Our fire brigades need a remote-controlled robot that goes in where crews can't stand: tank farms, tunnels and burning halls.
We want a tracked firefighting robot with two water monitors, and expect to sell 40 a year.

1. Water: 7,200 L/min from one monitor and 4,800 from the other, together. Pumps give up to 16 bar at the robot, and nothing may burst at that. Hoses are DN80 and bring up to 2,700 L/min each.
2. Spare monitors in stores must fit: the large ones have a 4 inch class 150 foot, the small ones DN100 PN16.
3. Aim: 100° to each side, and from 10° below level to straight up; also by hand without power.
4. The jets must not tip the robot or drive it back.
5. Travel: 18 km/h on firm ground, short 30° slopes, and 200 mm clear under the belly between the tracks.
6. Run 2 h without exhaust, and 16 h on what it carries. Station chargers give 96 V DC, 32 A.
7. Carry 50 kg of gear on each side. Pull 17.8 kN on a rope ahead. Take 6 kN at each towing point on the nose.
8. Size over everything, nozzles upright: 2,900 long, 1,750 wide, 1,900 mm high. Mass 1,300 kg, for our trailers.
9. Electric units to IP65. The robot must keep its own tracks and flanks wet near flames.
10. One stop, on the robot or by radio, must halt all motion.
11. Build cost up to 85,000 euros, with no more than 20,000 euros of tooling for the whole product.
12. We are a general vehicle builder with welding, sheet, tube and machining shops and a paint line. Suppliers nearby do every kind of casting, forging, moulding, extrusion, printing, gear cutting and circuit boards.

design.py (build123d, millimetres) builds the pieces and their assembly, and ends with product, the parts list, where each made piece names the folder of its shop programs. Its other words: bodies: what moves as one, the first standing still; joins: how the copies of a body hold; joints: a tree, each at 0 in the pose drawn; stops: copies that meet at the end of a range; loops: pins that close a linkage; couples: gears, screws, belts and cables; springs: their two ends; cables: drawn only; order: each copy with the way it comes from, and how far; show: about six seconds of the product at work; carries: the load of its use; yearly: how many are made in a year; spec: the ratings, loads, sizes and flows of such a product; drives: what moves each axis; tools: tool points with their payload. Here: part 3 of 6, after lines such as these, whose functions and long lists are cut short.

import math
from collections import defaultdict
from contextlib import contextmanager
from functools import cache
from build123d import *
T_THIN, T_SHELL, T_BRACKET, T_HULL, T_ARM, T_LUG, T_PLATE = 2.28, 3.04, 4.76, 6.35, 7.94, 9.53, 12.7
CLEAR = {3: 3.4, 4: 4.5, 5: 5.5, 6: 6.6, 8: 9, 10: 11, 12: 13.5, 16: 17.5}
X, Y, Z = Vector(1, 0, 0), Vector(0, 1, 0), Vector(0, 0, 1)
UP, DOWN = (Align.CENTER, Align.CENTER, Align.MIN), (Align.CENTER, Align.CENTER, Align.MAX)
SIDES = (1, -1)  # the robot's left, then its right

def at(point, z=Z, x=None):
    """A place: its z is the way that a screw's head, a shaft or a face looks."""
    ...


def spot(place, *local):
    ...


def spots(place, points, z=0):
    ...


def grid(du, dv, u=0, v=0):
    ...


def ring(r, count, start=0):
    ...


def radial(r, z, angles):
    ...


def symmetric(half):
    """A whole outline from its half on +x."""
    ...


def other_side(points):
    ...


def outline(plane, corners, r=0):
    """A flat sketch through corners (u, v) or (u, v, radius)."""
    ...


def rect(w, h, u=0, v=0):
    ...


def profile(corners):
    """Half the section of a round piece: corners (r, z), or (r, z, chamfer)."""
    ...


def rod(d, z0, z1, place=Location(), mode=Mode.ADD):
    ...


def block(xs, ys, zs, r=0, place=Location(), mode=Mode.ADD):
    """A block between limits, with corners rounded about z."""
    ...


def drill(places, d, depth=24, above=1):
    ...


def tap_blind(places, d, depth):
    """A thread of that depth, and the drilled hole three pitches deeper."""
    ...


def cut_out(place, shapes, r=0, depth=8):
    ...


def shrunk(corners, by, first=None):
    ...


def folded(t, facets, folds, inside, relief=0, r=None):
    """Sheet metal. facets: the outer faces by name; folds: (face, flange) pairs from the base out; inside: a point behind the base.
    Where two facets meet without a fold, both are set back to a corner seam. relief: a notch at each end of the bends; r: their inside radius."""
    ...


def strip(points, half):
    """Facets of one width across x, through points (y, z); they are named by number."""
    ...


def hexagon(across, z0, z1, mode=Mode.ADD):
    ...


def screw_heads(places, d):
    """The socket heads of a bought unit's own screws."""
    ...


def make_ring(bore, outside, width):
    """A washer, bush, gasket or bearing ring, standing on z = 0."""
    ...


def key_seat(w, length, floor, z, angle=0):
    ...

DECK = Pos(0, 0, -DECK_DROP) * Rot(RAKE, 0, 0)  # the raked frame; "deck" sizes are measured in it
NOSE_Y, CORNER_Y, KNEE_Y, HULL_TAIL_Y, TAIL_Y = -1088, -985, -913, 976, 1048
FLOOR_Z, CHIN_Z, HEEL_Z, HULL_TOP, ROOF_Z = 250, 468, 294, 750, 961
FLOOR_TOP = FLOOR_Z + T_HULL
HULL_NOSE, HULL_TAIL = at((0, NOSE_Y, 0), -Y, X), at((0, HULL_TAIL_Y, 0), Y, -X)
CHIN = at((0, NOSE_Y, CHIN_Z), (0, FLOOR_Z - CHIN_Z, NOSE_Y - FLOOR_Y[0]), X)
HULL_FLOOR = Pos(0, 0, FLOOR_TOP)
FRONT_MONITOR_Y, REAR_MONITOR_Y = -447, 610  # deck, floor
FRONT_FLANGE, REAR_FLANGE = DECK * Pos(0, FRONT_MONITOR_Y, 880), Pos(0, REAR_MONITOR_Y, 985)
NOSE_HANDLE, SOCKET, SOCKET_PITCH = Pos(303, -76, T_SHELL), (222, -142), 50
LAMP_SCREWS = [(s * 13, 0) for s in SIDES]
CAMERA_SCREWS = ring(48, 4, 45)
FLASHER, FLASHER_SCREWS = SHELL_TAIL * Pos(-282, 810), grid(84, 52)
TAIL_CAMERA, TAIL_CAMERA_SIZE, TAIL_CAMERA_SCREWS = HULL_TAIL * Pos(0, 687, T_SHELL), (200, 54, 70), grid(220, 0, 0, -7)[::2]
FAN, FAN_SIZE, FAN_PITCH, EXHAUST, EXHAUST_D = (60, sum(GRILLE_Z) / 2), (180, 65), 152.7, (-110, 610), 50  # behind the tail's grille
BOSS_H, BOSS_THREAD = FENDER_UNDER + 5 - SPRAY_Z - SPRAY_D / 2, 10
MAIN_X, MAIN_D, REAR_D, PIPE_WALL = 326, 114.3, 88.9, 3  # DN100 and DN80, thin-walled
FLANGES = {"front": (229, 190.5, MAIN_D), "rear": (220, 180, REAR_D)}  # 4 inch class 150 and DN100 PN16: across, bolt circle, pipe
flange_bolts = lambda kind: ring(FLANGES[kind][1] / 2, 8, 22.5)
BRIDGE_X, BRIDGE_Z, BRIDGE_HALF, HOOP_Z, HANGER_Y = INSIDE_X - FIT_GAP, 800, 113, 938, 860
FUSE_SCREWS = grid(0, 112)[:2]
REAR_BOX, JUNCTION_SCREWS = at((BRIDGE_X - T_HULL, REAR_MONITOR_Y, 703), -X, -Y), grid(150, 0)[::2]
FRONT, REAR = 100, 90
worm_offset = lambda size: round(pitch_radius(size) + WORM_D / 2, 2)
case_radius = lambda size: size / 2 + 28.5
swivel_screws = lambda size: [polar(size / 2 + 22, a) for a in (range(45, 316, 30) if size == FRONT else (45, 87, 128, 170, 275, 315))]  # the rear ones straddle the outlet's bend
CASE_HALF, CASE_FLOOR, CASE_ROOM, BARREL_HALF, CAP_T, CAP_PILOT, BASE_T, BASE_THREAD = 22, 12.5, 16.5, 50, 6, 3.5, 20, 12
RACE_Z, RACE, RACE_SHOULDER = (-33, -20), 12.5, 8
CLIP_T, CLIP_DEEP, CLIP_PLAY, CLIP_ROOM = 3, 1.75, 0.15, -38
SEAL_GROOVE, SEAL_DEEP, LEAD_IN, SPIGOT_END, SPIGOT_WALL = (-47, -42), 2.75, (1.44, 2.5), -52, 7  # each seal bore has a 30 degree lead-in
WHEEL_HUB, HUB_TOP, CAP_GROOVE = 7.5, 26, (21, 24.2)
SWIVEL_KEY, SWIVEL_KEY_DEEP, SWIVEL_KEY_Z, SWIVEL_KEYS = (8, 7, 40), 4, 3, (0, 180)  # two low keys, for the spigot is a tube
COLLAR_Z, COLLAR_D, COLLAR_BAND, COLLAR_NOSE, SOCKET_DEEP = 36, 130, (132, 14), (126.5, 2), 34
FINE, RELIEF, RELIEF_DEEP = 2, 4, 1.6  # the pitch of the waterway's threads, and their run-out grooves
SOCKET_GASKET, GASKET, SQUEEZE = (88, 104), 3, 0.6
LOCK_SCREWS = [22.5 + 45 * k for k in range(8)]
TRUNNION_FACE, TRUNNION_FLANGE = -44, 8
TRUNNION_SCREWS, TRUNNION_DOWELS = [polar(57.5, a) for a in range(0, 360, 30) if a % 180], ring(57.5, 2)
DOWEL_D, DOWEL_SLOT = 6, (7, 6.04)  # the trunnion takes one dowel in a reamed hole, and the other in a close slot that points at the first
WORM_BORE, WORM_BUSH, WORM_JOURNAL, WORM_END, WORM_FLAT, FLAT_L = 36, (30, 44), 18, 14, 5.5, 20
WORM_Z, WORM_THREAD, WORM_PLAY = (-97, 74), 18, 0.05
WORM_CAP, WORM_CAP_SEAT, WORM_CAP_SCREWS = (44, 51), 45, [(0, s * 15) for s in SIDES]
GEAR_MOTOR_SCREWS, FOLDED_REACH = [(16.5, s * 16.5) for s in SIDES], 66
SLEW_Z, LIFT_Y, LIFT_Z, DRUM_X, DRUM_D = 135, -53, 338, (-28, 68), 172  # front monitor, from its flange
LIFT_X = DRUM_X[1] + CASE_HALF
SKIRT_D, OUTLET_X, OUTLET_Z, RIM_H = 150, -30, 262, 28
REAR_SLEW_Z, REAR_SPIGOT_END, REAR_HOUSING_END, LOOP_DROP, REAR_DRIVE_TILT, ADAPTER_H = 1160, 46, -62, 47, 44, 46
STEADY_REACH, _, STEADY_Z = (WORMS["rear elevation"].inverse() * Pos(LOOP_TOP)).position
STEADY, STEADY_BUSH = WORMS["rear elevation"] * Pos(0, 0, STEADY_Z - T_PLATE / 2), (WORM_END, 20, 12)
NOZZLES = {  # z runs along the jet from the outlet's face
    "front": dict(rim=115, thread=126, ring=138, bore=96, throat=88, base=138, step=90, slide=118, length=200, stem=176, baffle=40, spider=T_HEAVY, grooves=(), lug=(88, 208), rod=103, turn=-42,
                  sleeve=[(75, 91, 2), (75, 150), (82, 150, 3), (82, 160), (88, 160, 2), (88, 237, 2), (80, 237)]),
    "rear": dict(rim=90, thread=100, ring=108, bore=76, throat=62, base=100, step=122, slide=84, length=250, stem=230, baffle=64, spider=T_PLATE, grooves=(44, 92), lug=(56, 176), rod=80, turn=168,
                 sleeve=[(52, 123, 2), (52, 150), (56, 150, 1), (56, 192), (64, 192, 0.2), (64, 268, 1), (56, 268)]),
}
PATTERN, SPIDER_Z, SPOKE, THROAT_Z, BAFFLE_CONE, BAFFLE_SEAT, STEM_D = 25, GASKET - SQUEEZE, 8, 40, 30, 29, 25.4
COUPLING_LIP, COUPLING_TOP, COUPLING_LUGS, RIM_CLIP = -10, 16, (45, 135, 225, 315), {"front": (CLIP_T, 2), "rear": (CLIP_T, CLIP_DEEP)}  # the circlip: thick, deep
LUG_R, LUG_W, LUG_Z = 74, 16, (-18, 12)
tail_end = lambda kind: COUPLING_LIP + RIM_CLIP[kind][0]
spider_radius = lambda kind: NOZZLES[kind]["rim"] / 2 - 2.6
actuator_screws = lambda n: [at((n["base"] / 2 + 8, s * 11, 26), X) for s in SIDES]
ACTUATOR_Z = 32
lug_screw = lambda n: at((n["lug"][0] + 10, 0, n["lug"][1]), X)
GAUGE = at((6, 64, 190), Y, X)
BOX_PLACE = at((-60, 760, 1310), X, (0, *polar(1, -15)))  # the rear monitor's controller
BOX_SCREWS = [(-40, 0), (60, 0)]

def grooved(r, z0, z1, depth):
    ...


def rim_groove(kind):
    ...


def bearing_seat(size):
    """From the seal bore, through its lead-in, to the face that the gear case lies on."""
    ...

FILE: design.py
def seal_bore(size):
    return [(size / 2 - SPIGOT_WALL, SPIGOT_END - 1), (size / 2, SPIGOT_END - 1), *bearing_seat(size), (case_radius(size), -CASE_HALF, 0.5)]


@cache
def make_slew_base():
    """The front monitor's foot, in the frame of its swivel."""
    under, flange = -CASE_HALF - 25, FLANGES["front"][0] / 2
    with BuildPart() as p:
        revolve(profile([(case_radius(FRONT), under), (68, under - 22), (68, 20 - SLEW_Z, 4), (flange, 20 - SLEW_Z, 2), (flange, -SLEW_Z, 1), (52, -SLEW_Z, 1), (52, -80), (FRONT / 2 - SPIGOT_WALL, -62),
                         *seal_bore(FRONT)]), Axis.Z)
        drill(spots(Pos(0, 0, 20 - SLEW_Z), flange_bolts("front")), CLEAR[16])
        tap_blind(spots(Pos(0, 0, -CASE_HALF), swivel_screws(FRONT)), 6, 17)
    return p.part


@cache
def make_rear_housing():
    under = -CASE_HALF - BASE_T
    with BuildPart() as p:
        revolve(profile([(case_radius(REAR), under, 1), (52, under), (52, REAR_HOUSING_END + 7), (REAR_D / 2, REAR_HOUSING_END), (REAR_D / 2 - PIPE_WALL, REAR_HOUSING_END), (REAR / 2 - SPIGOT_WALL, SPIGOT_END - 3),
                         *seal_bore(REAR)]), Axis.Z)
        tap_blind(spots(Pos(0, 0, -CASE_HALF), swivel_screws(REAR)), 6, BASE_THREAD)
    return p.part


SHAFT_PLAY, SEAL_PLAY, RACE_CLIP = 0.02, 0.09, (RACE_Z[0] - CLIP_T - CLIP_PLAY, RACE_Z[0])  # play a side in the bearing, and in the seal bore
gasket_recess = lambda z, s: [(SOCKET_GASKET[1] / 2 + 0.2, z), (SOCKET_GASKET[1] / 2 + 0.2, z - s * SPIDER_Z), (FRONT / 2 - SPIGOT_WALL, z - s * SPIDER_Z)]
SOCKET_THREAD = (COLLAR_Z + COLLAR_BAND[1] + RELIEF, COLLAR_Z + SOCKET_DEEP - COLLAR_NOSE[1] - 0.5)


def spigot_line(size):
    """From the sealed end up to the shoulder that the worm wheel lies against."""
    r, land = size / 2 - SHAFT_PLAY, size / 2 - SEAL_PLAY
    return [(size / 2 - SPIGOT_WALL, SPIGOT_END, 1), (land, SPIGOT_END, 1), *grooved(land, *SEAL_GROOVE, SEAL_DEEP - SEAL_PLAY), (land, CLIP_ROOM), *grooved(r, *RACE_CLIP, CLIP_DEEP), (r, HUB_TOP)]


def swivel_key_seats(size):
    for angle in SWIVEL_KEYS:
        key_seat(SWIVEL_KEY[0], SWIVEL_KEY[2], size / 2 - SWIVEL_KEY_DEEP, SWIVEL_KEY_Z, angle)


@cache
def make_front_spigot():
    """The body screws down on its collar until the faces meet, and is locked on the plain band below the thread."""
    band, r, top, neck = COLLAR_BAND[0] / 2 - 0.05, COLLAR_D / 2, COLLAR_Z + SOCKET_DEEP, FRONT / 2 + 6
    (low, high), nose = SOCKET_THREAD, COLLAR_NOSE[0] / 2 - 0.1
    with BuildPart() as p:
        revolve(profile([*spigot_line(FRONT), (neck, HUB_TOP), (neck, COLLAR_Z), (band, COLLAR_Z, 1), (band, low - RELIEF, 0.5), (r - RELIEF_DEEP, low - RELIEF), (r - RELIEF_DEEP, low), (r, low), (r, high, 1.2),
                         (nose, high), (nose, top, 0.5), *gasket_recess(top, 1)]), Axis.Z)
        swivel_key_seats(FRONT)
    return p.part


@cache
def make_rear_spigot():
    neck = REAR_NECK[1] / 2
    with BuildPart() as p:
        revolve(profile([*spigot_line(REAR), (neck, HUB_TOP), (neck, REAR_SPIGOT_END - 6), (REAR_D / 2, REAR_SPIGOT_END), (REAR_D / 2 - PIPE_WALL, REAR_SPIGOT_END), (REAR / 2 - SPIGOT_WALL, HUB_TOP + 6)]), Axis.Z)
        swivel_key_seats(REAR)
    return p.part


CHAMBER_X, BACK_CHAMFER = (-10, 41), 2
TRUNNION_SEALS, GUIDE_STRIP, GUIDE_Z = [(x - LIFT_X, x + 5 - LIFT_X) for x in (-17.4, 43)], (1.5, 5.6), -25 - LIFT_X
TRUNNION_END, TRUNNION_TOP, TRUNNION_WALL = TRUNNION_FACE - LIFT_X, HUB_TOP + 7, (CHAMBER_X[1] - LIFT_X, CHAMBER_X[1] - LIFT_X + 12)
PORT, PORT_R, PORT_Z, PORT_FLOOR, PORT_ANGLES = (52, 48), 8, sum(CHAMBER_X) / 2 - LIFT_X, 33, (0, 90, 180, 270)


@cache
def make_trunnion():
    """The ported sleeve that crosses the front body, and carries outlet and worm wheel."""
    r, land, bore, flange = FRONT / 2 - SHAFT_PLAY, FRONT / 2 - SEAL_PLAY, FRONT / 2 - SPIGOT_WALL, TRUNNION_END + TRUNNION_FLANGE
    seals = [c for low, high, deep in [(GUIDE_Z, GUIDE_Z + GUIDE_STRIP[1], GUIDE_STRIP[0]), *[(*z, SEAL_DEEP) for z in TRUNNION_SEALS]] for c in grooved(land, low, high, deep - SEAL_PLAY)]
    clips = [(land, CLIP_ROOM), *grooved(r, *RACE_CLIP, CLIP_DEEP), *grooved(r, HUB_TOP, HUB_TOP + CLIP_T + CLIP_PLAY, CLIP_DEEP)]
    with BuildPart() as p:
        revolve(profile([(0, TRUNNION_WALL[0]), (bore, TRUNNION_WALL[0]), *gasket_recess(TRUNNION_END, -1)[::-1], (COLLAR_D / 2, TRUNNION_END, 1), (COLLAR_D / 2, flange, 0.5), (land, flange),
                         *seals, *clips, (r, TRUNNION_TOP, 1), (bore - 3, TRUNNION_TOP, 1), (bore - 3, TRUNNION_WALL[1]), (0, TRUNNION_WALL[1])]), Axis.Z)
        swivel_key_seats(FRONT)
        extrude([outline(Rot(0, 0, a) * Plane.YZ.offset(PORT_FLOOR).location, rect(*PORT, 0, PORT_Z), PORT_R) for a in PORT_ANGLES], amount=20, mode=Mode.SUBTRACT)
        drill(spots(Pos(0, 0, flange), TRUNNION_SCREWS), CLEAR[6])
        drill(spots(Pos(0, 0, flange), TRUNNION_DOWELS[:1]), DOWEL_D)
        cut_out(Pos(0, 0, flange), [rect(*DOWEL_SLOT, *TRUNNION_DOWELS[1])], DOWEL_SLOT[1] / 2, TRUNNION_FLANGE + 1)
    return p.part


def oval(plane, x0, x1, half):
    """A section that is widest at x = 0 and reaches to x0 and x1."""
    points = [plane.from_local_coords((abs(x1 if u > 0 else x0) * u, half * v, 0)) for u, v in ring(1, 16, 180)]
    return Wire([Edge.make_spline(points, periodic=True, parameters=list(range(17)))])


CAST_WALL = 7
SKIRT_Z = SLEW_Z + COLLAR_Z
FOOT_BEADS, BODY_RIBS = [(SKIRT_D / 2, 194), (79.5, 203, 8), (72, 212), (75.5, 218, 4), (62, 226)], [(-22, 262), (18, 285)]  # the ribs: y, top
NECK = [(205, -70, 70, 0, 70), (228, -55, 63, -1, 69), (250, -40, 58, -4, 75), (275, -27, 56, -12, 84), (310, -26, 54, -22, 86), (350, -25, 52, -36, 78), (385, -20, 46, -50, 55)]  # z, x0, x1, middle y, half width
OUTLET = [(-74, -72, 0, 12, 22), (-78, -60, 0, 24, 45), (-82, -36, 0, 35, 64), (-87, 2, 0, 43, 73), (-92, 44, 0, 47, 69), (-91, 84, 15, 51, 62), (-71, 126, 32, 56, 58), (-40, 158, 30, 59, 57), (-12, 190, 14, 58, 57),
          (0, 222, 0, 56, 56), (0, 240, 0, 55, 55)]  # middle x and z, lean, half sizes
OUTLET_LUGS, LUG_Y = [(-108, 30), (-100, 85), (-62, 112)], 86
DRUM_AXIS = at((0, LIFT_Y, LIFT_Z), X, Y)
BODY_NIPPLES = [DRUM_AXIS * at((0, DRUM_D / 2 - 1.25, LIFT_X + (RACE_Z[0] + CLIP_ROOM) / 2), Y), *radial(SKIRT_D / 2, SLEW_Z + SOCKET_THREAD[0] - RELIEF / 2, [-90])]
lock_screws = lambda r: radial(r, SKIRT_Z + COLLAR_BAND[1] / 2 + 0.5, LOCK_SCREWS)


def body_outside(stock=0):
    """The front monitor's body as cast, parted at x = 0."""
    x0, x1, r = DRUM_X[0] - stock, DRUM_X[1] + stock, DRUM_D / 2
    with BuildPart() as p:
        add(Solid.make_loft([oval(Plane.XY.offset(z).shift_origin((0, y, z)), a, b, half) for z, a, b, y, half in NECK]))
        revolve(outline(Plane.XZ, [(0, SKIRT_Z - stock), (SKIRT_D / 2, SKIRT_Z - stock), *FOOT_BEADS, (0, FOOT_BEADS[-1][1] + 4)]), Axis.Z)
        for y, top in BODY_RIBS:
            add(Solid.make_loft([outline(Pos(0, y, z), [(-18, -7), (-18, 7), (x, 8 + x / 18), (x, -8 - x / 18)]).outer_wire() for x, z in ((-67, 219), (-20, top + 6))], True))
        add(DRUM_AXIS * Solid.revolve(outline(Plane.XZ, [(0, x0), (r - 10, x0), (r - 8, DRUM_X[0]), (r - 1, -19, 12), (r, 0), (r - 1.5, 60, 4), (r - 6, 64), (r - 6.5, x1), (0, x1)]), 360, Axis.Z))
    return p.part


def body_room():
    with BuildPart() as p:
        add(Solid.make_loft([oval(Plane.XY.offset(z).shift_origin((0, y, z)), max(a + CAST_WALL + 4, -44), min(b - CAST_WALL - 6, 44), min(half - CAST_WALL, 44 + (z - 205) * 0.6)) for z, a, b, y, half in NECK[:-1]]))
        for x, s in zip(CHAMBER_X, (-1, 1)):  # the seals' lands
            add(at((x - s, LIFT_Y, LIFT_Z), X * s) * Solid.make_cone(55, 70, 15), mode=Mode.SUBTRACT)
        add(DRUM_AXIS * Solid.revolve(profile([(0, CHAMBER_X[0]), (77, CHAMBER_X[0], 5), (78, 0), (77, CHAMBER_X[1], 8), (0, CHAMBER_X[1])]), 360, Axis.Z))
        rod(84, SKIRT_Z - 5, 207)
    return p.part


def socket_line():
    """The body's socket, from its mouth: band, thread, run-out, and the seat of the collar's nose."""
    band, r, nose, step, floor = COLLAR_BAND[0] / 2, COLLAR_D / 2, COLLAR_NOSE[0] / 2, SKIRT_Z + COLLAR_BAND[1] + 1, SKIRT_Z + SOCKET_DEEP
    seat = floor - COLLAR_NOSE[1]
    return [(band, SKIRT_Z), (band, step), (r, step), *grooved(r, seat - RELIEF, seat, -0.5)[:3], (nose, seat), (nose, floor)]


@cache
def make_monitor_body():
    """Bearing seat and seal bore are cut in one set-up."""
    r, (wide, long) = FRONT / 2, LEAD_IN
    bore = [(r + wide, DRUM_X[0]), (r, DRUM_X[0] + long), (r, CHAMBER_X[1] + BACK_CHAMFER - long), (r + wide, CHAMBER_X[1] + BACK_CHAMFER - long), (r, CHAMBER_X[1] + BACK_CHAMFER)]
    with BuildPart() as p:
        add(body_outside())
        add(body_room(), mode=Mode.SUBTRACT)
        add(DRUM_AXIS * Solid.revolve(profile([(0, DRUM_X[0]), *bore, *[(q, z + LIFT_X) for q, z in bearing_seat(FRONT)], (0, DRUM_X[1])]), 360, Axis.Z), mode=Mode.SUBTRACT)
        rod(DRUM_D - 4, DRUM_X[0] - 20, DRUM_X[0], DRUM_AXIS, Mode.SUBTRACT)
        revolve(profile([(0, SKIRT_Z), *socket_line(), (0, SKIRT_Z + SOCKET_DEEP)]), Axis.Z, mode=Mode.SUBTRACT)
        tap_blind(spots(DRUM_AXIS, swivel_screws(FRONT), DRUM_X[1]), 6, 17)
        drill(lock_screws(SKIRT_D / 2), 10, 16)
        tap_blind(BODY_NIPPLES, 6, 7)
        drill(BODY_NIPPLES[:1], 3, 28)
    return p.part


def outlet_loft(wall, rows):
    return Solid.make_loft([oval(Plane(Pos(x, 0, z) * Rot(0, lean, 0)), wall - a, a - wall, b - wall) for x, z, lean, a, b in rows])


OUTLET_AXIS = at((0, 0, 0), X, Y)


def outlet_outside(stock=0):
    """The front monitor's outlet as cast, parted at y = 0."""
    with BuildPart() as p:
        add(outlet_loft(0, OUTLET))
        add(OUTLET_AXIS * Solid.revolve(profile([(0, OUTLET_X + stock), (SKIRT_D / 2, OUTLET_X + stock), (SKIRT_D / 2, -56), (48, -78), (0, -78)]), 360, Axis.Z))
        rod(NOZZLES["front"]["rim"] + 2 * stock, OUTLET_Z - RIM_H, OUTLET_Z + stock)
        revolve(outline(Plane.XZ, [(0, 208), (54, 208), (67, 217, 5), (54, 226), (0, 226)]), Axis.Z)  # bead
        for place, high in [(GAUGE, 30), *[(at((x, LUG_Y, z), Y), 55) for x, z in OUTLET_LUGS]]:
            add(place * Pos(0, 0, -high) * Solid.make_cone(15, 11, high))
    return p.part


def outlet_room():
    r = NOZZLES["front"]["bore"] / 2
    with BuildPart() as p:
        add(outlet_loft(CAST_WALL, [*OUTLET[1:-2], (0, 220, 0, 54, 54), (0, 236, 0, 53, 53)]))
        add(OUTLET_AXIS * Solid.revolve(profile([(0, OUTLET_X), (72, OUTLET_X), (72, -60), (63, -66), (0, -66)]), 360, Axis.Z), mode=Mode.SUBTRACT)  # the socket's wall
        rod(2 * r, 221, OUTLET_Z + 5)
        rod(FRONT - 2 * SPIGOT_WALL, -84, OUTLET_X + 5, OUTLET_AXIS)
    return p.part


@cache
def make_monitor_outlet():
    with BuildPart() as p:
        add(outlet_outside())
        add(outlet_room(), mode=Mode.SUBTRACT)
        rod(COLLAR_D + 0.2, TRUNNION_FACE, OUTLET_X + 1, OUTLET_AXIS, Mode.SUBTRACT)
        tap_blind(spots(OUTLET_AXIS, TRUNNION_SCREWS, TRUNNION_FACE), 6, 14)
        drill(spots(OUTLET_AXIS, TRUNNION_DOWELS, TRUNNION_FACE), DOWEL_D, 10)
        drill(spots(OUTLET_AXIS, TRUNNION_DOWELS, TRUNNION_FACE), 5.7, 11)
        add(Pos(0, 0, OUTLET_Z) * Solid.revolve(profile(rim_groove("front")), 360, Axis.Z), mode=Mode.SUBTRACT)
        drill([GAUGE], 12, 34)
    return p.part


def worm_end(z0, z1, play, mode):
    """The flatted end of a worm or of a motor's shaft, or the hole that takes it."""
    with BuildSketch(Plane.XY.offset(z0), mode=Mode.PRIVATE) as s:
        Circle(WORM_END / 2 + play)
        split(bisect_by=Plane.YZ.offset(WORM_FLAT + play), keep=Keep.BOTTOM)
    extrude(s.sketch, amount=z1 - z0, mode=mode)


@cache
def make_gear_motor(kind):
    """In the worm's frame. Its gearbox lies across the front monitor's neck, folds the motor back under the cover, or turns it at a right angle."""
    face, size = Pos(0, 0, BARREL_HALF), REAR if kind == "angle" else FRONT
    with BuildPart() as p:
        if kind == "across":
            block((-22, 22), (-22, 22), (BARREL_HALF, 84), 4)
            block((-22, 186), (-40, 43), (84, 142), 8)
            rod(88, 30, 146, Pos(196, 2))
            rod(30, 142, 150, Pos(85, 14))
            studs([(120 + u, 16 + v) for u, v in ring(11, 4)], 142, 9, 2)  # keys
            for v in (10, 22):
                block((38, 58), (v - 3, v + 3), (142, 144), 2)
            screw_heads(spots(Pos(0, 0, 142), [(45, -10), (120, -10), *grid(0, 58, -8, 1.5)[:2]]), 9)
            rod(8, -60, 30, at((178, 0, 152), Y))  # aerial
            block((171, 185), (14, 34), (140, 158))
        elif kind == "folded":
            block((-FOLDED_REACH, 22), (-24, 24), (BARREL_HALF, 80), 5)
            rod(43, -45, BARREL_HALF, Pos(-44, 0))
            drill([at((-FOLDED_REACH, 0, 65), -X)], 6, 12)
        else:
            block((-24, 28), (-24, 24), (BARREL_HALF, 128), 4)
            rod(56, 24, 150, at((0, 0, 100), X))
        rod(2 * case_radius(size) + 8, -50, 50, at((worm_offset(size), 0, 0), Y), Mode.SUBTRACT)  # scalloped round the gear case
        rod(WORM_BORE - 0.1, WORM_BUSH[1], BARREL_HALF + 6)
        rod(26.1, 0, 130 if kind == "angle" else 78, mode=Mode.SUBTRACT)
        screws = [face * Pos(-u, v, 8) for u, v in GEAR_MOTOR_SCREWS]
        drill(screws, CLEAR[4])
        drill(screws, 7.6, 0, 120)
    return p.part


@cache
def make_gear_motor_output(reach):
    """A hollow hub; with a reach, its shaft runs on to a handwheel."""
    with BuildPart() as p:
        rod(26, BARREL_HALF + 3, 126 if reach else 77.9)
        if reach:
            rod(WORM_END - 0.04, 126, reach - 20)
            worm_end(reach - 20, reach, -0.02, Mode.ADD)
        worm_end(BARREL_HALF + 4, WORM_Z[1] + 1, 0.03, Mode.SUBTRACT)
        rod(WORM_END + 0.1, BARREL_HALF, BARREL_HALF + 4.2, mode=Mode.SUBTRACT)
    return p.part


def knob_bore():
    """Its floor is at z = 0."""
    worm_end(-19, 0, 0.03, Mode.SUBTRACT)
    drill([at((13, 0, -11), X)], 6, 9)


@cache
def make_handwheel():
    with BuildPart() as p:
        revolve(outline(Plane.XZ, [(0, -19), (13, -19), (13, -2), (36, 0), (50, -3, 7), (50, 17, 7), (38, 17, 3), (36, 10), (24, 10), (23, 14, 1), (16, 14, 1), (15, 10), (0, 10)]), Axis.Z)
        knob_bore()
    return p.part


@cache
def make_override_hexagon():
    """Takes a ratchet handle."""
    with BuildPart() as p:
        rod(26, -19, 0)
        hexagon(19, 0, 10)
        knob_bore()
    return p.part


@cache
def make_worm_cap():
    """A fixed cup over the worm's free end."""
    d, high = WORM_CAP
    with BuildPart() as p:
        revolve(profile([(0, high - 3), (9.5, high - 3), (9.5, 0), (d / 2 - 3, 0), (d / 2, 4), (d / 2, high, 1), (0, high)]), Axis.Z)
        drill(spots(Pos(0, 0, high), WORM_CAP_SCREWS), CLEAR[5], high)
        drill(spots(Pos(0, 0, high), WORM_CAP_SCREWS), 9, high - WORM_CAP_SEAT)
    return p.part


@cache
def make_shaft_steady(bore=STEADY_BUSH[1]):
    """Stands on the rear loop, and carries the long handwheel shaft, which goes in through its slot."""
    with BuildPart() as p:
        extrude(outline(Plane.XY, [(-18, -18, 3), (12, -18), (STEADY_REACH - REAR_D / 2, -7), (STEADY_REACH - REAR_D / 2, 29), (12, 18), (-18, 18, 3)]), amount=T_PLATE)
        drill([Pos(0, 0, T_PLATE)], bore)
        block((-20, 0), (-7.25, 7.25), (0, T_PLATE), mode=Mode.SUBTRACT)
    return p.part


LEAD_EYE = (13, 0, 6)


@cache
def make_lead_clip():
    with BuildPart() as p:
        block((-5, 11), (-6, 6), (0, 1.6))
        rod(12, -6, 6, at(LEAD_EYE, Y))
        rod(9, -6, 6, at(LEAD_EYE, Y), Mode.SUBTRACT)
        drill([Pos(0, 0, 2)], CLEAR[4])
    return p.part


@cache
def make_grease_nipple():
    with BuildPart() as p:
        revolve(outline(Plane.XZ, [(0, -6), (3, -6), (3, 0), (2.2, 0), (2.2, 8), (3.3, 10.5), (2, 13), (0, 13)]), Axis.Z)
        hexagon(7, 0, 4)
    return p.part


COVER = [(-100, -84, 26), (30, -84, 80), (150, -66, 16), (150, 87, 12), (60, 96, 60), (-100, 90, 16)]
COVER_Z, COVER_WALL, COVER_ROUND = (-41, 26), 3, 10
COVER_SCREWS = [at((COVER[0][0], 0, 0), -X), at((COVER[2][0], 65, 0), X)]


@cache
def make_drive_cover():
    """Over the front elevation drive, in its gear case's frame."""
    inner = [(*c, max(s[2] - COVER_WALL, 1)) for c, s in zip(shrunk(COVER, COVER_WALL), COVER)]
    with BuildPart() as p:
        extrude(outline(Plane.XY.offset(COVER_Z[0]), COVER), amount=COVER_Z[1] - COVER_Z[0])
        fillet(p.edges().group_by(Axis.Z)[0], COVER_ROUND)
        room = Solid.extrude(outline(Plane.XY.offset(COVER_Z[0] + COVER_WALL), inner), Z * 100)
        add(room.fillet(COVER_ROUND - COVER_WALL, room.edges().group_by(Axis.Z)[0]), mode=Mode.SUBTRACT)
        for screw, reach in zip(COVER_SCREWS, (-COVER[0][0] - case_radius(FRONT), COVER[2][0] - worm_offset(FRONT) - FOLDED_REACH)):
            rod(16, -reach, -1, screw)
        drill(COVER_SCREWS, CLEAR[6], 30)
        block((worm_offset(FRONT) - 15, worm_offset(FRONT) + 15), (-90, -62), (-15, 30), mode=Mode.SUBTRACT)
        for x, y in ((-62, -84), (-62, 90)):  # cable ways
            block((x - 8, x + 8), (y - 10, y + 10), (0, 30), mode=Mode.SUBTRACT)
    return p.part


@cache
def make_monitor_flange():
    with BuildPart() as p:
        revolve(profile([(REAR_D / 2, 0, 1), (FLANGES["rear"][0] / 2, 0, 1), (FLANGES["rear"][0] / 2, 20, 1), (REAR_D / 2, 20, 1)]), Axis.Z)
        drill(spots(Pos(0, 0, 20), flange_bolts("rear")), CLEAR[16])
    return p.part


REAR_NECK = (101.6 - 2 * 7.938, 101.6, REAR_SLEW_Z - REAR_SPIGOT_END - REAR_FLANGE.position.Z - 20)


@cache
def make_monitor_neck():
    with BuildPart() as p:
        add(make_ring(*REAR_NECK))
    return p.part


@cache
def make_neck_gusset():
    with BuildPart() as p:
        extrude(outline(Plane.XY, [(0, 5), (5, 0), (30, 0), (30, 6), (6, 62), (0, 62)]), amount=T_HULL)
    return p.part


@cache
def make_controller_bracket():
    """Stands on the rear slew housing; x runs aft and y up."""
    foot = REAR_SLEW_Z + CASE_HALF + BASE_T
    holes = [tuple(spot(BOX_PLACE, u, v, 0))[1:] for u, v in BOX_SCREWS]
    with BuildPart() as p:
        extrude(outline(Plane.XY, [(REAR_MONITOR_Y - 26, foot), (REAR_MONITOR_Y + 26, foot), (700, 1262, 20), (846, 1262, 10), (846, 1322, 10), (650, 1362, 20), (REAR_MONITOR_Y - 26, 1280, 20)]), amount=T_HULL)
        drill(spots(Pos(0, 0, T_HULL), holes), CLEAR[6])
    return p.part


@cache
def make_monitor_controller():
    with BuildPart() as p:
        block((-130, 130), (-42, 42), (-118, 0), 6)
        block((-95, 20), (-26, 26), (-120, -118), 3)
        for u in (-105, -75):
            rod(20, 42, 58, at((u, 0, -80), -Y))
        drill(spots(Location(), BOX_SCREWS), 6, 12)
    return p.part


@cache
def make_nozzle_adapter():
    rim, bore = NOZZLES["rear"]["rim"] / 2, NOZZLES["rear"]["bore"] / 2
    with BuildPart() as p:
        revolve(profile([(REAR_D / 2 - PIPE_WALL, -ADAPTER_H), (rim, -ADAPTER_H, 0.5), *rim_groove("rear"), (rim, 0, 0.5), (bore, 0, 0.5), (bore, -RIM_H)]), Axis.Z)
    return p.part


def coupling_blank(kind):
    """The coupling ring as turned; the front one has a band that its lugs are milled from."""
    n = NOZZLES[kind]
    lip, thread, r = n["rim"] / 2 + 0.15, n["thread"] / 2, n["ring"] / 2
    band = grooved(r, *LUG_Z, r - LUG_R) if kind == "front" else []
    with BuildPart() as p:
        revolve(profile([(lip, 0.5 - RIM_H, 0.5), (r, 0.5 - RIM_H, 1), *band, (r, COUPLING_TOP, 1), (thread, COUPLING_TOP), *grooved(thread, COUPLING_LIP + RELIEF, COUPLING_LIP, -0.3)[:3], (lip, COUPLING_LIP)]), Axis.Z)
    return p.part


def coupling_outline():
    r = NOZZLES["front"]["ring"] / 2 + 0.3
    with BuildSketch() as s:
        Circle(r)
        for angle in COUPLING_LUGS[:2]:
            Rectangle(2 * LUG_R + 16, LUG_W, rotation=angle)
        fillet([v for v in s.vertices() if abs(math.hypot(v.X, v.Y) - r) < 1e-3 and abs(v.Y) > 1], 7)
    return s.sketch


SPANNER_HOLES = radial(NOZZLES["rear"]["ring"] / 2, (COUPLING_LIP - RIM_H) / 2, COUPLING_LUGS)


@cache
def make_coupling_ring(kind):
    with BuildPart() as p:
        add(coupling_blank(kind))
        if kind == "front":
            extrude(coupling_outline(), amount=RIM_H, both=True, mode=Mode.INTERSECT)
        else:
            drill(SPANNER_HOLES, 8, 4)
    return p.part


@cache
def make_nozzle_barrel(kind):
    n = NOZZLES[kind]
    socket, bore, throat, thread, base, slide, top = n["rim"] / 2 + 0.1, n["bore"] / 2, n["throat"] / 2, n["thread"] / 2, n["base"] / 2, n["slide"] / 2 - 0.05, n["length"]
    seat, shoulder = spider_radius(kind) + 0.4, COUPLING_TOP + 1
    with BuildPart() as p:
        revolve(profile([(socket, tail_end(kind), 0.5), (thread, tail_end(kind), 1.2), *grooved(thread, shoulder - RELIEF, shoulder, RELIEF_DEEP)[:3], (base, shoulder),
                         *[c for z in n["grooves"] for c in grooved(base, z, z + 2, 1.5)], (base, n["step"], 1), (slide, n["step"]), *grooved(slide, top - 40, top - 35, 2.7), (slide, top, 1),
                         (throat + 9, top), (throat, top - 14), (throat, THROAT_Z), (bore, SPIDER_Z + n["spider"]), (seat, SPIDER_Z + n["spider"]), (seat, SPIDER_Z), (socket, SPIDER_Z)]), Axis.Z)
        tap_blind([Rot(0, 0, n["turn"]) * s for s in actuator_screws(n)], 5, 17.5)
    return p.part

@cache
def make_nozzle_spider(kind):
    r, t = NOZZLES[kind]["bore"] / 2, NOZZLES[kind]["spider"]
    with BuildPart() as p:
        add(make_ring(2 * r, 2 * spider_radius(kind), t))
        for angle in (0, 120, 240):
            block((0, r + 1), (-SPOKE / 2, SPOKE / 2), (0, t), place=Rot(0, 0, angle))
        rod(STEM_D, 0, t)
        drill([Pos(0, 0, t)], CLEAR[10])
    return p.part


@cache
def make_nozzle_stem(kind):
    low, top = SPIDER_Z + NOZZLES[kind]["spider"], NOZZLES[kind]["stem"]
    with BuildPart() as p:
        revolve(profile([(0, low), (STEM_D / 2, low, 0.5), (STEM_D / 2, top, 0.5), (0, top)]), Axis.Z)
        tap_blind([Pos(0, 0, top), at((0, 0, low), -Z)], 10, 22)
    return p.part


@cache
def make_nozzle_baffle(kind):
    r, high = NOZZLES[kind]["throat"] / 2 + 1, NOZZLES[kind]["baffle"]
    with BuildPart() as p:
        revolve(profile([(CLEAR[10] / 2, 0), (STEM_D / 2, 0), (r, BAFFLE_CONE), (r, high, 1.5), (9, high), (9, BAFFLE_SEAT), (CLEAR[10] / 2, BAFFLE_SEAT)]), Axis.Z)
    return p.part


@cache
def make_pattern_sleeve(kind):
    n = NOZZLES[kind]
    with BuildPart() as p:
        revolve(profile([(n["slide"] / 2 + 0.05, n["step"] + 1, 1.5), *n["sleeve"], (n["slide"] / 2 + 0.05, n["length"] + 4)]), Axis.Z)
        tap_blind([Rot(0, 0, n["turn"]) * lug_screw(n)], 5, 18)
    return p.part


@cache
def make_nozzle_bumper():
    """The ribbed ring on the rear nozzle, with its fog teeth; its barb hooks under the sleeve's shoulder."""
    (r, low, _), (_, top, _) = NOZZLES["rear"]["sleeve"][-3:-1]
    with BuildPart() as p:
        revolve(profile([(r + 0.15, low - 0.1), (r - 0.7, low - 0.1), (r - 0.7, low - 1), (r + 1, low - 4), (69, low - 4, 2), (69, top - 22), (74, top - 22, 2), (74, top, 2), (69, top), (69, top + 9), (r - 6, top + 9), (r - 6, top), (r + 0.15, top)]), Axis.Z)
        extrude([outline(Rot(0, 0, 22.5 * k) * Pos(0, 0, low + 8), rect(8, 10, 70, 0), 3) for k in range(16)], amount=top - low - 28)
        extrude([outline(Rot(0, 0, 12 * k) * Pos(0, 0, top + 3), rect(20, 5, 64, 0)) for k in range(30)], amount=8, mode=Mode.SUBTRACT)
    return p.part


@cache
def make_actuator_body(kind):
    n = NOZZLES[kind]
    x, r = n["rod"], n["base"] / 2
    with BuildPart() as p:
        block((r - 6, r + 8), (-19, 19), (COUPLING_TOP + 2, 80))
        gearbox = Solid.extrude(outline(Plane.XY.offset(ACTUATOR_Z), rect(x + 18 - r, 48, (x + r + 30) / 2), 14), Z * 52)
        add(gearbox.fillet(8, gearbox.edges().filter_by(Plane.XY)))
        rod(36, 80, n["step"] + 34, Pos(x, 0))
        rod(*((48, -10, 135, at((x + 16, 10, 60), (-0.6, 0.8, 0))) if kind == "front" else (36, 32, 150, Pos(x + 4, 34))))
        rod(2 * r, 0, n["step"] + 40, mode=Mode.SUBTRACT)
        rod(18.1, 50, 200, Pos(x, 0), Mode.SUBTRACT)
        drill(actuator_screws(n), CLEAR[5])
    return p.part


@cache
def make_actuator_rod(kind):
    n = NOZZLES[kind]
    r, z = n["lug"]
    with BuildPart() as p:
        rod(18, 50, z, Pos(n["rod"], 0))
        block((r - 3, n["rod"] + 10), (-10, 10), (z - 10, z + 10), 3)
        rod(2 * r, z - 11, z + 11, mode=Mode.SUBTRACT)
        drill([lug_screw(n)], CLEAR[5])
        drill([lug_screw(n)], 9.5, 0, 40)
    return p.part


@cache
def make_pressure_gauge():
    with BuildPart() as p:
        revolve(profile([(0, -11), (6, -11, 0.6), (6, 0), (8, 0), (8, 12), (26, 12, 3), (26, 32), (29, 32), (29, 40, 1.5), (24, 40), (24, 37), (0, 37)]), Axis.Z)
        hexagon(17, 0, 9)
    return p.part


# ================================================================ winch, camera and lamps
SHELF_Z, SHELF_HALF, FAIRLEAD_Y = 550, 100, -1274
WINCH = Pos(0, -1178, SHELF_Z + 62)
WINCH_FEET = [at((u, WINCH.position.Y + v, SHELF_Z - T_BRACKET), -Z) for u, v in grid(124, 76)]
FAIRLEAD = at((0, FAIRLEAD_Y, 568), -Y, X)
FAIRLEAD_SCREWS = [FAIRLEAD * at((s * 72, 0, -T_BRACKET), -Z) for s in SIDES]
WINCH_LEADS = spots(HULL_NOSE, [(-122, 505), (-154, 505)])
PAN_Z, TILT_Z, CAMERA_R, HEAD_X = 46, 177, 58, 18
LAMP_PIVOT, LAMP_Z, LAMP_SIZE = 21, 87, 110


@cache
def make_winch_mount():
    front = FAIRLEAD_Y + T_BRACKET
    facets = strip([(NOSE_Y, 474), (NOSE_Y, SHELF_Z), (front, SHELF_Z)], SHELF_HALF)
    facets["left"] = [(SHELF_HALF, *c) for c in ((NOSE_Y, 474), (NOSE_Y, SHELF_Z), (front, SHELF_Z), (front, 518))]
    facets["right"] = other_side(facets["left"])
    with BuildPart() as p:
        add(folded(T_BRACKET, facets, [(1, "left"), (1, "right"), (1, 0)], (0, -1150, 500)))
        drill(WINCH_FEET, CLEAR[8], 8)
    return p.part


@cache
def make_nose_gusset():
    """Behind each cheek of the winch mount, it leads the rope's pull from the nose into the chin."""
    on_chin, inside = lambda v, off: tuple(spot(CHIN, 0, -v, -T_HULL - off))[1:], NOSE_Y + T_HULL
    with BuildPart() as p:
        extrude(outline(Plane.XY, [(inside, SHELF_Z + 12), (inside, CHIN_Z + 16), on_chin(16, 0), on_chin(290, 0), on_chin(290, 15), (inside + 60, SHELF_Z + 12)]), amount=T_HULL)
    return p.part


ROPE_SLOT = rect(96, 22, 0, 3)


@cache
def make_fairlead_plate():
    with BuildPart() as p:
        block((-SHELF_HALF, SHELF_HALF), (-50, 38), (-T_BRACKET, 0), 6)
        drill([FAIRLEAD.inverse() * s for s in FAIRLEAD_SCREWS], CLEAR[8], 8)
        cut_out(Location(), [ROPE_SLOT], 10)
    return p.part


@cache
def make_winch_case():
    along = at((0, 0, 0), X, Y)
    with BuildPart() as p:
        for s in SIDES:
            extrude(outline(Plane.YZ.offset(s * 63 - 9), symmetric([(50, -62), (56, 38, 12), (26, 58, 20)])), amount=18)
            rod(9, -56, 56, along * Pos(s * 44, 34))
        rod(84, -192, -72, along)
        rod(88, -198, -190, along)  # end cap
        rod(30, -202, -198, along)
        screw_heads([along * at((u, v, -198), -Z) for u, v in ring(33, 2, 45)] + [along * at((u, 34, s * 72), Z * s) for u in (-47, 47) for s in SIDES], 9)
        gearbox = [(0, 72), (52, 72), *grooved(52, 98, 100, 1), *grooved(52, 130, 132, 1), (52, 138), (44, 160), (36, 160), (36, 162), (42, 162), (42, 174, 3), (0, 174)]
        add(along * Solid.revolve(profile(gearbox), 360, Axis.Z))
        block((164, 184), (-10, 10), (-44, 44), 5)  # free-spool knob
        for z in (-14, 14):
            rod(10, 36, 52, at((-176, 0, z), -Y))  # terminals
        rod(40.1, -68, 68, along, Mode.SUBTRACT)
        drill([WINCH.inverse() * f * Pos(0, 0, -T_BRACKET) for f in WINCH_FEET], 8, 16)
    return p.part


@cache
def make_winch_drum():
    """With its wire rope wound on."""
    # even turns, without the hook and its strap
    turns = [c for k in range(16) for c in ((42, -48 + 6 * k), (46.5, -45 + 6 * k, 1.6))]
    with BuildPart() as p:
        revolve(outline(Plane.XZ, [(0, -67.9), (20, -67.9), (20, -53), (50, -53), (50, -48), *turns, (42, 48), (50, 48), (50, 53), (20, 53), (20, 67.9), (0, 67.9)]), Axis.Z)
    return p.part


@cache
def make_fairlead():
    # one solid with its four rollers
    with BuildPart() as p:
        block((-84, 84), (-42, 42), (0, 10), 5)
        for s in SIDES:
            extrude(outline(Plane.XZ.offset(s * 40 - 2), symmetric([(74, 0), (74, 66, 12), (44, 66, 12), (40, 22)])), amount=4)
            block(sorted((s * 72, s * 76)), (-38, 38), (0, 38))
            rod(25, -37, 37, at((s * 58, 0, 50), Y))
            extrude(outline(at((s * 58, 0, 50), Y), ring(9, 6)), amount=48, both=True)  # the rollers' bolts
            extrude([outline(at((s * 75, t * 19, 24), X * s), ring(9, 6)) for t in SIDES], amount=7)
            rod(25, -74, 74, at((0, s * 19, 24), X))
        cut_out(Location(), [ROPE_SLOT], 10, 10)
        drill([at((s * 72, 0, 0), -Z) for s in SIDES], 8, 12)
    return p.part


@cache
def make_camera_base():
    with BuildPart() as p:
        revolve(profile([(0, 0), (CAMERA_R + 2, 0, 1), (CAMERA_R + 2, PAN_Z, 2), (20.05, PAN_Z), (20.05, 25), (0, 25)]), Axis.Z)
        drill([at((u, v, 0), -Z) for u, v in CAMERA_SCREWS], 6, 12)
    return p.part


@cache
def make_camera_yoke():
    with BuildPart() as p:
        revolve(outline(Plane.XZ, [(0, 25.1), (20, 25.1), (20, PAN_Z + 1), (CAMERA_R, PAN_Z + 1), (CAMERA_R, TILT_Z + CAMERA_R, CAMERA_R - 0.5), (0, TILT_Z + CAMERA_R)]), Axis.Z)
        rod(2 * CAMERA_R + 2, HEAD_X, 80, at((0, 0, TILT_Z), X), Mode.SUBTRACT)
        rod(30.1, -10, 80, at((0, 0, TILT_Z), X), Mode.SUBTRACT)
        revolve(profile(grooved(CAMERA_R, 68, 69.5, 1)), Axis.Z, mode=Mode.SUBTRACT)  # seam
        screws = [Rot(0, 0, a) * at((0, 3 - CAMERA_R, z), -Y) for a, z in ((-55, 105), (-55, 150), (10, 105), (10, 150), (-22, TILT_Z))]
        drill(screws, 8, 0, 4)
        screw_heads(screws, 6)
    return p.part


@cache
def make_camera_head():
    """Along its own z; it is parked with its window down."""
    with BuildPart() as p:
        Sphere(CAMERA_R - 0.5)
        split(bisect_by=Plane.XY.offset(HEAD_X + 0.5))
        rod(30, -9.9, HEAD_X + 1)
        drill([at((0, -46, 35), -Y)], 24, 9, 12)
    return p.part


@cache
def make_tail_camera():
    wide, high, deep = TAIL_CAMERA_SIZE
    with BuildPart() as p:
        footed_box(TAIL_CAMERA_SIZE, (wide + 36, high), TAIL_CAMERA_SCREWS, 5)
        revolve(profile([(0, deep), (14, deep), (14, deep + 8, 2), (8, deep + 8), (7, deep + 5), (0, deep + 5)]), Axis.Z)
    return p.part


@cache
def make_lamp_bracket():
    with BuildPart() as p:
        block((-24, 24), (-14, 14), (0, 3))
        for s in SIDES:
            extrude(outline(Plane.YZ.offset(s * 24 - 3), symmetric([(14, 0), (11, LAMP_PIVOT + 9, 8)])), amount=6)
        drill(spots(Pos(0, 0, 3), LAMP_SCREWS), CLEAR[6])
        drill([at((27, 0, LAMP_PIVOT), X)], CLEAR[8], 8)
        drill([at((-27, 0, LAMP_PIVOT), -X)], 8, 8)
    return p.part


LAMP_FACE = at((0, -26, LAMP_Z), -Y, X)


@cache
def make_lamp_housing():
    half = LAMP_SIZE / 2
    with BuildPart() as p:
        block((-half, half), (-half, half), (-34, 0), 13, LAMP_FACE)
        extrude([outline(Plane.YZ.offset(x - 1.5), [(0, LAMP_Z - 48), (30, LAMP_Z - 40), (30, LAMP_Z + 50), (0, LAMP_Z + 58)]) for x in range(-40, 41, 10)], amount=3)
        block((-21, 21), (-10, 8), (LAMP_PIVOT - 9, LAMP_Z - half + 2))
        extrude([outline(Plane.XY.offset(LAMP_Z + v - 1.5), rect(LAMP_SIZE + 4, 20, 0, -2)) for v in range(-36, 37, 12)], amount=3)  # side ribs
        block((-half + 7, half - 7), (-half + 7, half - 7), (-8, 0), 8, LAMP_FACE, Mode.SUBTRACT)
        drill([at((27, 0, LAMP_PIVOT), X)], CLEAR[8], 60)
    return p.part


@cache
def make_lamp_reflector():
    half = LAMP_SIZE / 2 - 7
    with BuildPart() as p:
        block((-half, half), (-half, half), (-8, -1), 8)
        with Locations((0, 0, -7)), GridLocations(23, 23, 4, 4):
            Cone(3.5, 10.5, 6, align=UP, mode=Mode.SUBTRACT)
    return p.part


@cache
def make_flasher_housing():
    with BuildPart() as p:
        extrude(outline(Plane.XY, symmetric([(30, -46), (51, -34), (51, 34), (30, 46)]), 4), amount=6)
        block((-32, 32), (-34, 34), (-34, 12), 8)
        block((-24, 24), (-29, 29), (6, 12), 4, mode=Mode.SUBTRACT)
        screw_heads(spots(Pos(0, 0, 6), grid(44, 80)), 6)
        drill(spots(Pos(0, 0, 6), FLASHER_SCREWS), CLEAR[5])
    return p.part


@cache
def make_flasher_lens():
    with BuildPart() as p:
        block((-24, 24), (-29, 29), (6, 10), 4)
        with Locations((0, 0, 10)), GridLocations(22, 18, 2, 3):
            Cone(8, 4, 4, align=UP)
    return p.part


@cache
def make_panel_part(head, high, collar=0):
    """A button, switch or aerial for a 22 mm hole, with its contact block."""
    with BuildPart() as p:
        revolve(outline(Plane.XZ, [(0, -32), (9.5, -32), (9.5, -16), (11, -16), (11, 0), (15, 0), (15, high / 2), (head / 2, high / 2), (head / 2, high, 3), (0, high)]), Axis.Z)
        if collar:
            revolve(profile([(0, 0), (collar / 2, 0), (collar / 2, 10, 2), (0, 10)]), Axis.Z)
    return p.part


@cache
def make_display():
    with BuildPart() as p:
        block((-41, 41), (-31, 31), (0, 8), 3)
        block((-36, 36), (-26, 26), (-28, 0), 2)
        for s in SIDES:
            block(sorted((s * 35, s * 36.6)), (-6, 6), (-T_SHELL - 3, -T_SHELL - 0.1))  # barbs
        block((-32, 32), (-22, 22), (7, 8), 1, mode=Mode.SUBTRACT)
    return p.part


@cache
def make_fuel_gauge():
    with BuildPart() as p:
        revolve(profile([(0, -30), (21, -30, 1), (21, 0), (26, 0), (26, 12, 2), (21, 12), (21, 10), (0, 10)]), Axis.Z)
    return p.part


@cache
def make_charging_socket():
    with BuildPart() as p:
        block((-34, 34), (-34, 34), (0, 4), 6)
        revolve(outline(Plane.XZ, [(0, -30), (20.5, -30), (20.5, 0), (28, 0), (28, 18, 3), (19, 18), (18, 20), (0, 20)]), Axis.Z)
        drill(spots(Pos(0, 0, 4), grid(SOCKET_PITCH, SOCKET_PITCH)), CLEAR[5])
    return p.part


GLANDS = {12: (15, 6.5), 16: (20, 10), 20: (24, 14)}  # by thread: across flats, bore


@cache
def make_gland(d):
    across, bore = GLANDS[d]
    with BuildPart() as p:
        revolve(outline(Plane.XZ, [(0, -13), (d / 2, -13), (d / 2, 0), (across / 2 - 1, 0), (across / 2 - 1, 18, 2), (0, 18)]), Axis.Z)
        hexagon(across, 0, 5)
        drill([Pos(0, 0, 18)], bore, 32)
    return p.part


# ================================================================ supply and control
BATTERY, BATTERY_SIZE, BATTERY_SCREWS = (0, -453), (770, 420, 166), grid(804, 340)
POWER_PLATE, POWER_SCREWS = HULL_FLOOR * Pos(0, -325, BATTERY_SIZE[2]), grid(456, 116)
POWER_PARTS = {"contactor": ((-150, 0), grid(70, 0)[::2]), "monitor relay": ((-43, 0), grid(70, 0)[::2]), "converter": ((115, 0), grid(172, 0)[::2])}
FUSES = {"drives": -34, "generator": 0, "converter": 34}
INVERTERS, INVERTER_SCREWS = [(s * 343, -35) for s in SIDES], grid(126, 226)
GENERATOR, GENERATOR_FEET, MOUNT_H = (0, 148), grid(420, 540), 30
CAPSULE_X, CAPSULE_Y, CAPSULE_H, DUCT_D, DUCT_WALL, DUCT_SPIGOT, HOSE_CLIP = 195, (-262, 285), 440, 170, 2, 30, (0.8, 12)
GENERATOR_BACK = at((0, CAPSULE_Y[1], -FLOOR_TOP - MOUNT_H), Y, -X)  # air and exhaust leave it in line with their ways through the tail
DUCT, DUCT_L = HULL_TAIL * at((*FAN, -FAN_SIZE[1]), -Z), HULL_TAIL_Y - FAN_SIZE[1] - GENERATOR[1] - CAPSULE_Y[1]
TRAY_Z = 640  # deck height of what stands behind the front bridge, under the deck hatches
STARTER_AT, STARTER_SIZE, STRAP_SCREWS, TERMINALS = (-265, -252, TRAY_Z), (130, 195, 165), grid(0, 202)[:2], [(54, s * 78) for s in SIDES]
STARTER = DECK * Pos(*STARTER_AT) * Rot(0, 0, 90)
TANK, TANK_SIZE, TANK_SCREWS, FILLER, SENDER = (0, 690), (500, 300, 192), grid(548, 230), (-190, 70), (-190, -60)
CONTROL_AT, CONTROL_SIZE, CONTROL_FEET = (245, -243, TRAY_Z), (150, 220, 70), 122
CONTROL, CONTROL_SCREWS = DECK * Pos(*CONTROL_AT) * Rot(0, 0, 90), grid(110, 2 * CONTROL_FEET)
BOARD_SIZE, BOARD_SCREWS, BOARD_T, BOARD_Z = (110, 160), [(u, v) for u in (-50, 50) for v in (-75, 0, 75)], 1.6, 12
CONTROL_WALL, CONTROL_GLANDS = 3, [at((CONTROL_SIZE[0] / 2, v, 30), X) for v in range(-64, 65, 32)]
LID_T, LID_SCREWS, RADIO_SCREWS = 10, grid(130, 200), grid(0, 124)[:2]
LID = CONTROL * Pos(0, 0, CONTROL_SIZE[2])
on_floor = lambda centre: HULL_FLOOR * Pos(*centre)
FUEL_SENDER = on_floor(TANK) * Pos(*SENDER, TANK_SIZE[2] + BOSS_H)
around = lambda centre, points: [(centre[0] + u, centre[1] + v) for u, v in points]
FLOOR_STUDS = {(8, 22): around(BATTERY, BATTERY_SCREWS), (8, 18): around(GENERATOR, GENERATOR_FEET) + around(TANK, TANK_SCREWS),
               (6, 20): [p for c in INVERTERS for p in around(c, INVERTER_SCREWS)]}
FOOT = 6  # the feet of bought boxes
# The studs of battery, fuses, contactors and inverters are drawn without their covers and boots


def footed_box(size, foot, screws, d):
    block((-foot[0] / 2, foot[0] / 2), (-foot[1] / 2, foot[1] / 2), (0, FOOT), 5)
    block((-size[0] / 2, size[0] / 2), (-size[1] / 2, size[1] / 2), (0, size[2]), 4)
    drill(spots(Pos(0, 0, FOOT), screws), CLEAR[d])


def studs(points, z, d=14, high=16):
    for u, v in points:
        rod(d, z, z + high, Pos(u, v))


@cache
def make_battery():
    with BuildPart() as p:
        footed_box(BATTERY_SIZE, (840, BATTERY_SIZE[1]), BATTERY_SCREWS, 8)
        studs([(-290, 150), (-290, 185)], BATTERY_SIZE[2] - 6, 20, 14)
        drill([on_floor(BATTERY).inverse() * s for s in spots(POWER_PLATE, POWER_SCREWS)], 6, 12)
    return p.part


@cache
def make_power_plate():
    with BuildPart() as p:
        block((-240, 240), (-70, 70), (0, T_ARM), 6)
        drill(spots(Pos(0, 0, T_ARM), POWER_SCREWS), CLEAR[6])
        drill(spots(Pos(0, 0, T_ARM), [s for part in POWER_PARTS.values() for s in around(*part)]), 5)
    return p.part


@cache
def make_contactor():
    with BuildPart() as p:
        footed_box((40, 40, 20), (86, 40), POWER_PARTS["contactor"][1], 5)
        rod(56, 0, 62)
        studs(grid(28, 0)[::2], 62, 10)
    return p.part


@cache
def make_monitor_relay():
    with BuildPart() as p:
        footed_box((50, 40, 40), (86, 40), POWER_PARTS["monitor relay"][1], 5)
        studs(grid(28, 0)[::2], 40, 8, 12)
    return p.part


@cache
def make_fuse_block():
    with BuildPart() as p:
        footed_box((102, 94, 22), (36, 128), FUSE_SCREWS, 5)
        for u in FUSES.values():
            rod(26, -22, 22, at((u, 0, 30), Y))
        studs([(0, 36), *[(u, -36) for u in FUSES.values()]], 22, 10)
        block((22, 46), (32, 40), (22, 44), 3)  # isolator
    return p.part


@cache
def make_converter():
    with BuildPart() as p:
        footed_box((150, 110, 44), (190, 110), POWER_PARTS["converter"][1], 5)
        extrude([outline(Plane.XY.offset(44), rect(3, 100, u)) for u in range(-66, 67, 12)], amount=14)
    return p.part


PORTS = [(u, v) for v in (-10, 10) for u in range(-40, 41, 16)] + grid(112, 20)


@cache
def make_distribution_box():
    with BuildPart() as p:
        footed_box((136, 46, 22), (166, 46), JUNCTION_SCREWS, 5)
        studs(PORTS, 22, 14, 8)
    return p.part


@cache
def make_winch_relay():
    with BuildPart() as p:
        footed_box((120, 46, 50), (166, 46), JUNCTION_SCREWS, 5)
        studs([(u, 0) for u in (-42, -14, 14, 42)], 50, 10, 12)
    return p.part


@cache
def make_inverter():
    with BuildPart() as p:
        footed_box((146, 204, 66), (150, 250), INVERTER_SCREWS, 6)
        studs([(u, -75) for u in range(-52, 53, 26)], 66)
        block((-22, 22), (60, 90), (66, 84), 3)  # signal plug
    return p.part


@cache
def make_generator():
    """An air-cooled diesel, its silencer and a permanent-magnet alternator in one capsule, which breathes from the hull and blows out at the back."""
    # one solid
    with BuildPart() as p:
        block((-235, 235), (-300, 300), (0, FOOT), 12)
        block((-CAPSULE_X, CAPSULE_X), CAPSULE_Y, (0, CAPSULE_H), 24)
        cut_out(Pos(0, 0, CAPSULE_H), [rect(300, 14, 0, v) for v in range(-230, -60, 24)], 7)  # air intake, under the louvres
        rod(DUCT_D, 0, DUCT_SPIGOT, GENERATOR_BACK * Pos(*FAN))
        drill([GENERATOR_BACK * Pos(*FAN, DUCT_SPIGOT)], DUCT_D - 4, DUCT_SPIGOT)
        rod(36, 0, DUCT_SPIGOT, GENERATOR_BACK * Pos(*EXHAUST))
        drill(spots(Pos(0, 0, FOOT), GENERATOR_FEET), CLEAR[8])
    return p.part


@cache
def make_rubber_mount():
    with BuildPart() as p:
        revolve(profile([(0, 13), (4, 13), (4, 0), (25, 0), (25, MOUNT_H), (4, MOUNT_H), (4, MOUNT_H - 13), (0, MOUNT_H - 13)]), Axis.Z)
    return p.part


@cache
def make_starter_battery():
    w, l, h = STARTER_SIZE
    with BuildPart() as p:
        block((-w / 2, w / 2), (-l / 2, l / 2), (0, h), 5)
        studs(TERMINALS, h, 12, 8)
    return p.part


@cache
def make_battery_strap():
    """A cross that two rods draw down on the starter battery; its wings reach over the sides."""
    wide, end = STARTER_SIZE[0] / 2 + T_THIN + 3.3, STRAP_SCREWS[0][1] + 10
    wing = [(wide, -25, T_THIN), (wide, 25, T_THIN), (wide, 25, -28), (wide, -25, -28)]
    top = symmetric([(x, y, T_THIN) for x, y in ((15, -end), (15, -25), (wide, -25), (wide, 25), (15, 25), (15, end))])
    with BuildPart() as p:
        add(folded(T_THIN, {"top": top, "left": wing, "right": other_side(wing)}, [("top", "left"), ("top", "right")], (0, 0, -20)))
        drill(spots(Pos(0, 0, T_THIN), STRAP_SCREWS), CLEAR[6], 4)
    return p.part


STRAP_ROD = 185


@cache
def make_rod(d, length):
    """A threaded rod, hanging from z = 0."""
    with BuildPart() as p:
        Cylinder(d / 2, length, align=DOWN)
    return p.part


@cache
def make_dowel(d, length):
    with BuildPart() as p:
        rod(d, 0, length)
    return p.part


@cache
def make_tank_hood():
    """The tank's top and ends, with its feet; in its own frame they run along y."""
    w, l, h = TANK_SIZE
    side = [(w / 2, h), (w / 2, T_THIN), (w / 2 + 42, T_THIN)]
    with BuildPart() as p:
        add(folded(T_THIN, strip([(-y, z) for y, z in side[::-1]] + side, l / 2), [(2, 1), (1, 0), (2, 3), (3, 4)], (0, 0, 50)))
        drill([Pos(v, u, T_THIN) for u, v in TANK_SCREWS], CLEAR[8], 4)
        drill([Pos(FILLER[1], -FILLER[0], h)], 51.1, 4)
        drill([Pos(SENDER[1], -SENDER[0], h)], 9, 4)
    return p.part


@cache
def make_tank_tray():
    w, l, h = TANK_SIZE
    y, top = l / 2 - 3, h - T_THIN - 1.2
    with BuildPart() as p:
        add(folded(T_THIN, strip([(-y, top), (-y, 6), (y, 6), (y, top)], w / 2 - T_THIN - 0.2), [(1, 0), (1, 2)], (0, 0, 50)))
    return p.part


FILLER_NECK = (47.6, 50.8, 270)


@cache
def make_filler_neck():
    with BuildPart() as p:
        add(make_ring(*FILLER_NECK))
    return p.part


@cache
def make_filler_cap():
    with BuildPart() as p:
        revolve(profile([(0, -18), (FILLER_NECK[0] / 2 + 0.4, -18, 1), (FILLER_NECK[0] / 2 + 0.4, 0), (34, 0), (34, 18, 3), (0, 18)]), Axis.Z)
    return p.part


@cache
def make_fuel_sender():
    with BuildPart() as p:
        revolve(profile([(0, -190), (2.25, -190), (2.25, -BOSS_THREAD), (5, -BOSS_THREAD, 0.6), (5, 0), (20, 0), (20, 18, 2), (0, 18)]), Axis.Z)
    return p.part


def hung_angle(half, end):
    """An angle that is welded to the front bridge's rear wall, and reaches back to that y."""
    wall, under = FRONT_MONITOR_Y + BRIDGE_HALF, TRAY_Z - T_HULL
    return folded(T_HULL, strip([(wall, 780), (wall, under), (end, under)], half), [(1, 0)], (0, end, 700))


@cache
def make_box_bracket():
    y = CONTROL_AT[1]
    with BuildPart() as p:
        add(hung_angle(20, y + 70))
        drill([Pos(0, y + u, TRAY_Z) for u, _ in CONTROL_SCREWS[::2]], 5, 8)
    return p.part


@cache
def make_battery_shelf():
    y = STARTER_AT[1]
    with BuildPart() as p:
        add(hung_angle(114, y + STARTER_SIZE[0] / 2))
        cut_out(at((0, FRONT_MONITOR_Y + BRIDGE_HALF, 715), Y, X), [rect(140, 80)], 15)
        drill([Pos(v, y, TRAY_Z) for _, v in STRAP_SCREWS], 6, 8)
    return p.part


@cache
def make_control_box():
    """Its feet and the lid's screws lie outside the seal."""
    w, l, h = CONTROL_SIZE
    with BuildPart() as p:
        footed_box(CONTROL_SIZE, (w, 2 * CONTROL_FEET + 16), CONTROL_SCREWS, 5)
        block((CONTROL_WALL - w / 2, w / 2 - CONTROL_WALL), (CONTROL_WALL - l / 2, l / 2 - CONTROL_WALL), (CONTROL_WALL, h), 3, mode=Mode.SUBTRACT)
        studs(LID_SCREWS, 0, 18, h)
        studs(BOARD_SCREWS, 0, 7, BOARD_Z)
        drill(spots(Pos(0, 0, h), LID_SCREWS), 5, 12)
        drill(spots(Pos(0, 0, BOARD_Z), BOARD_SCREWS), 3, 7)
        drill(CONTROL_GLANDS, 20.5, 4)
    return p.part


@cache
def make_control_lid():
    w, l, _ = CONTROL_SIZE
    with BuildPart() as p:
        block((-w / 2, w / 2), (-l / 2, l / 2), (0, LID_T), 4)
        block((22 - w / 2, w / 2 - 22), (-45, 45), (0, LID_T - CONTROL_WALL), 6, mode=Mode.SUBTRACT)
        drill(spots(Pos(0, 0, LID_T), LID_SCREWS), CLEAR[5])
        drill(spots(Pos(0, 0, LID_T), RADIO_SCREWS), 5, 8)
    return p.part


@cache
def make_controller_board():
    with BuildPart() as p:
        extrude(outline(Plane.XY, rect(*BOARD_SIZE)), amount=BOARD_T)
        drill(spots(Pos(0, 0, BOARD_T), BOARD_SCREWS), 3.2)
    return p.part


@cache
def make_radio():
    with BuildPart() as p:
        footed_box((76, 104, 30), (76, 140), RADIO_SCREWS, 5)
        studs([(20, 30)], 30, 9, 10)
    return p.part
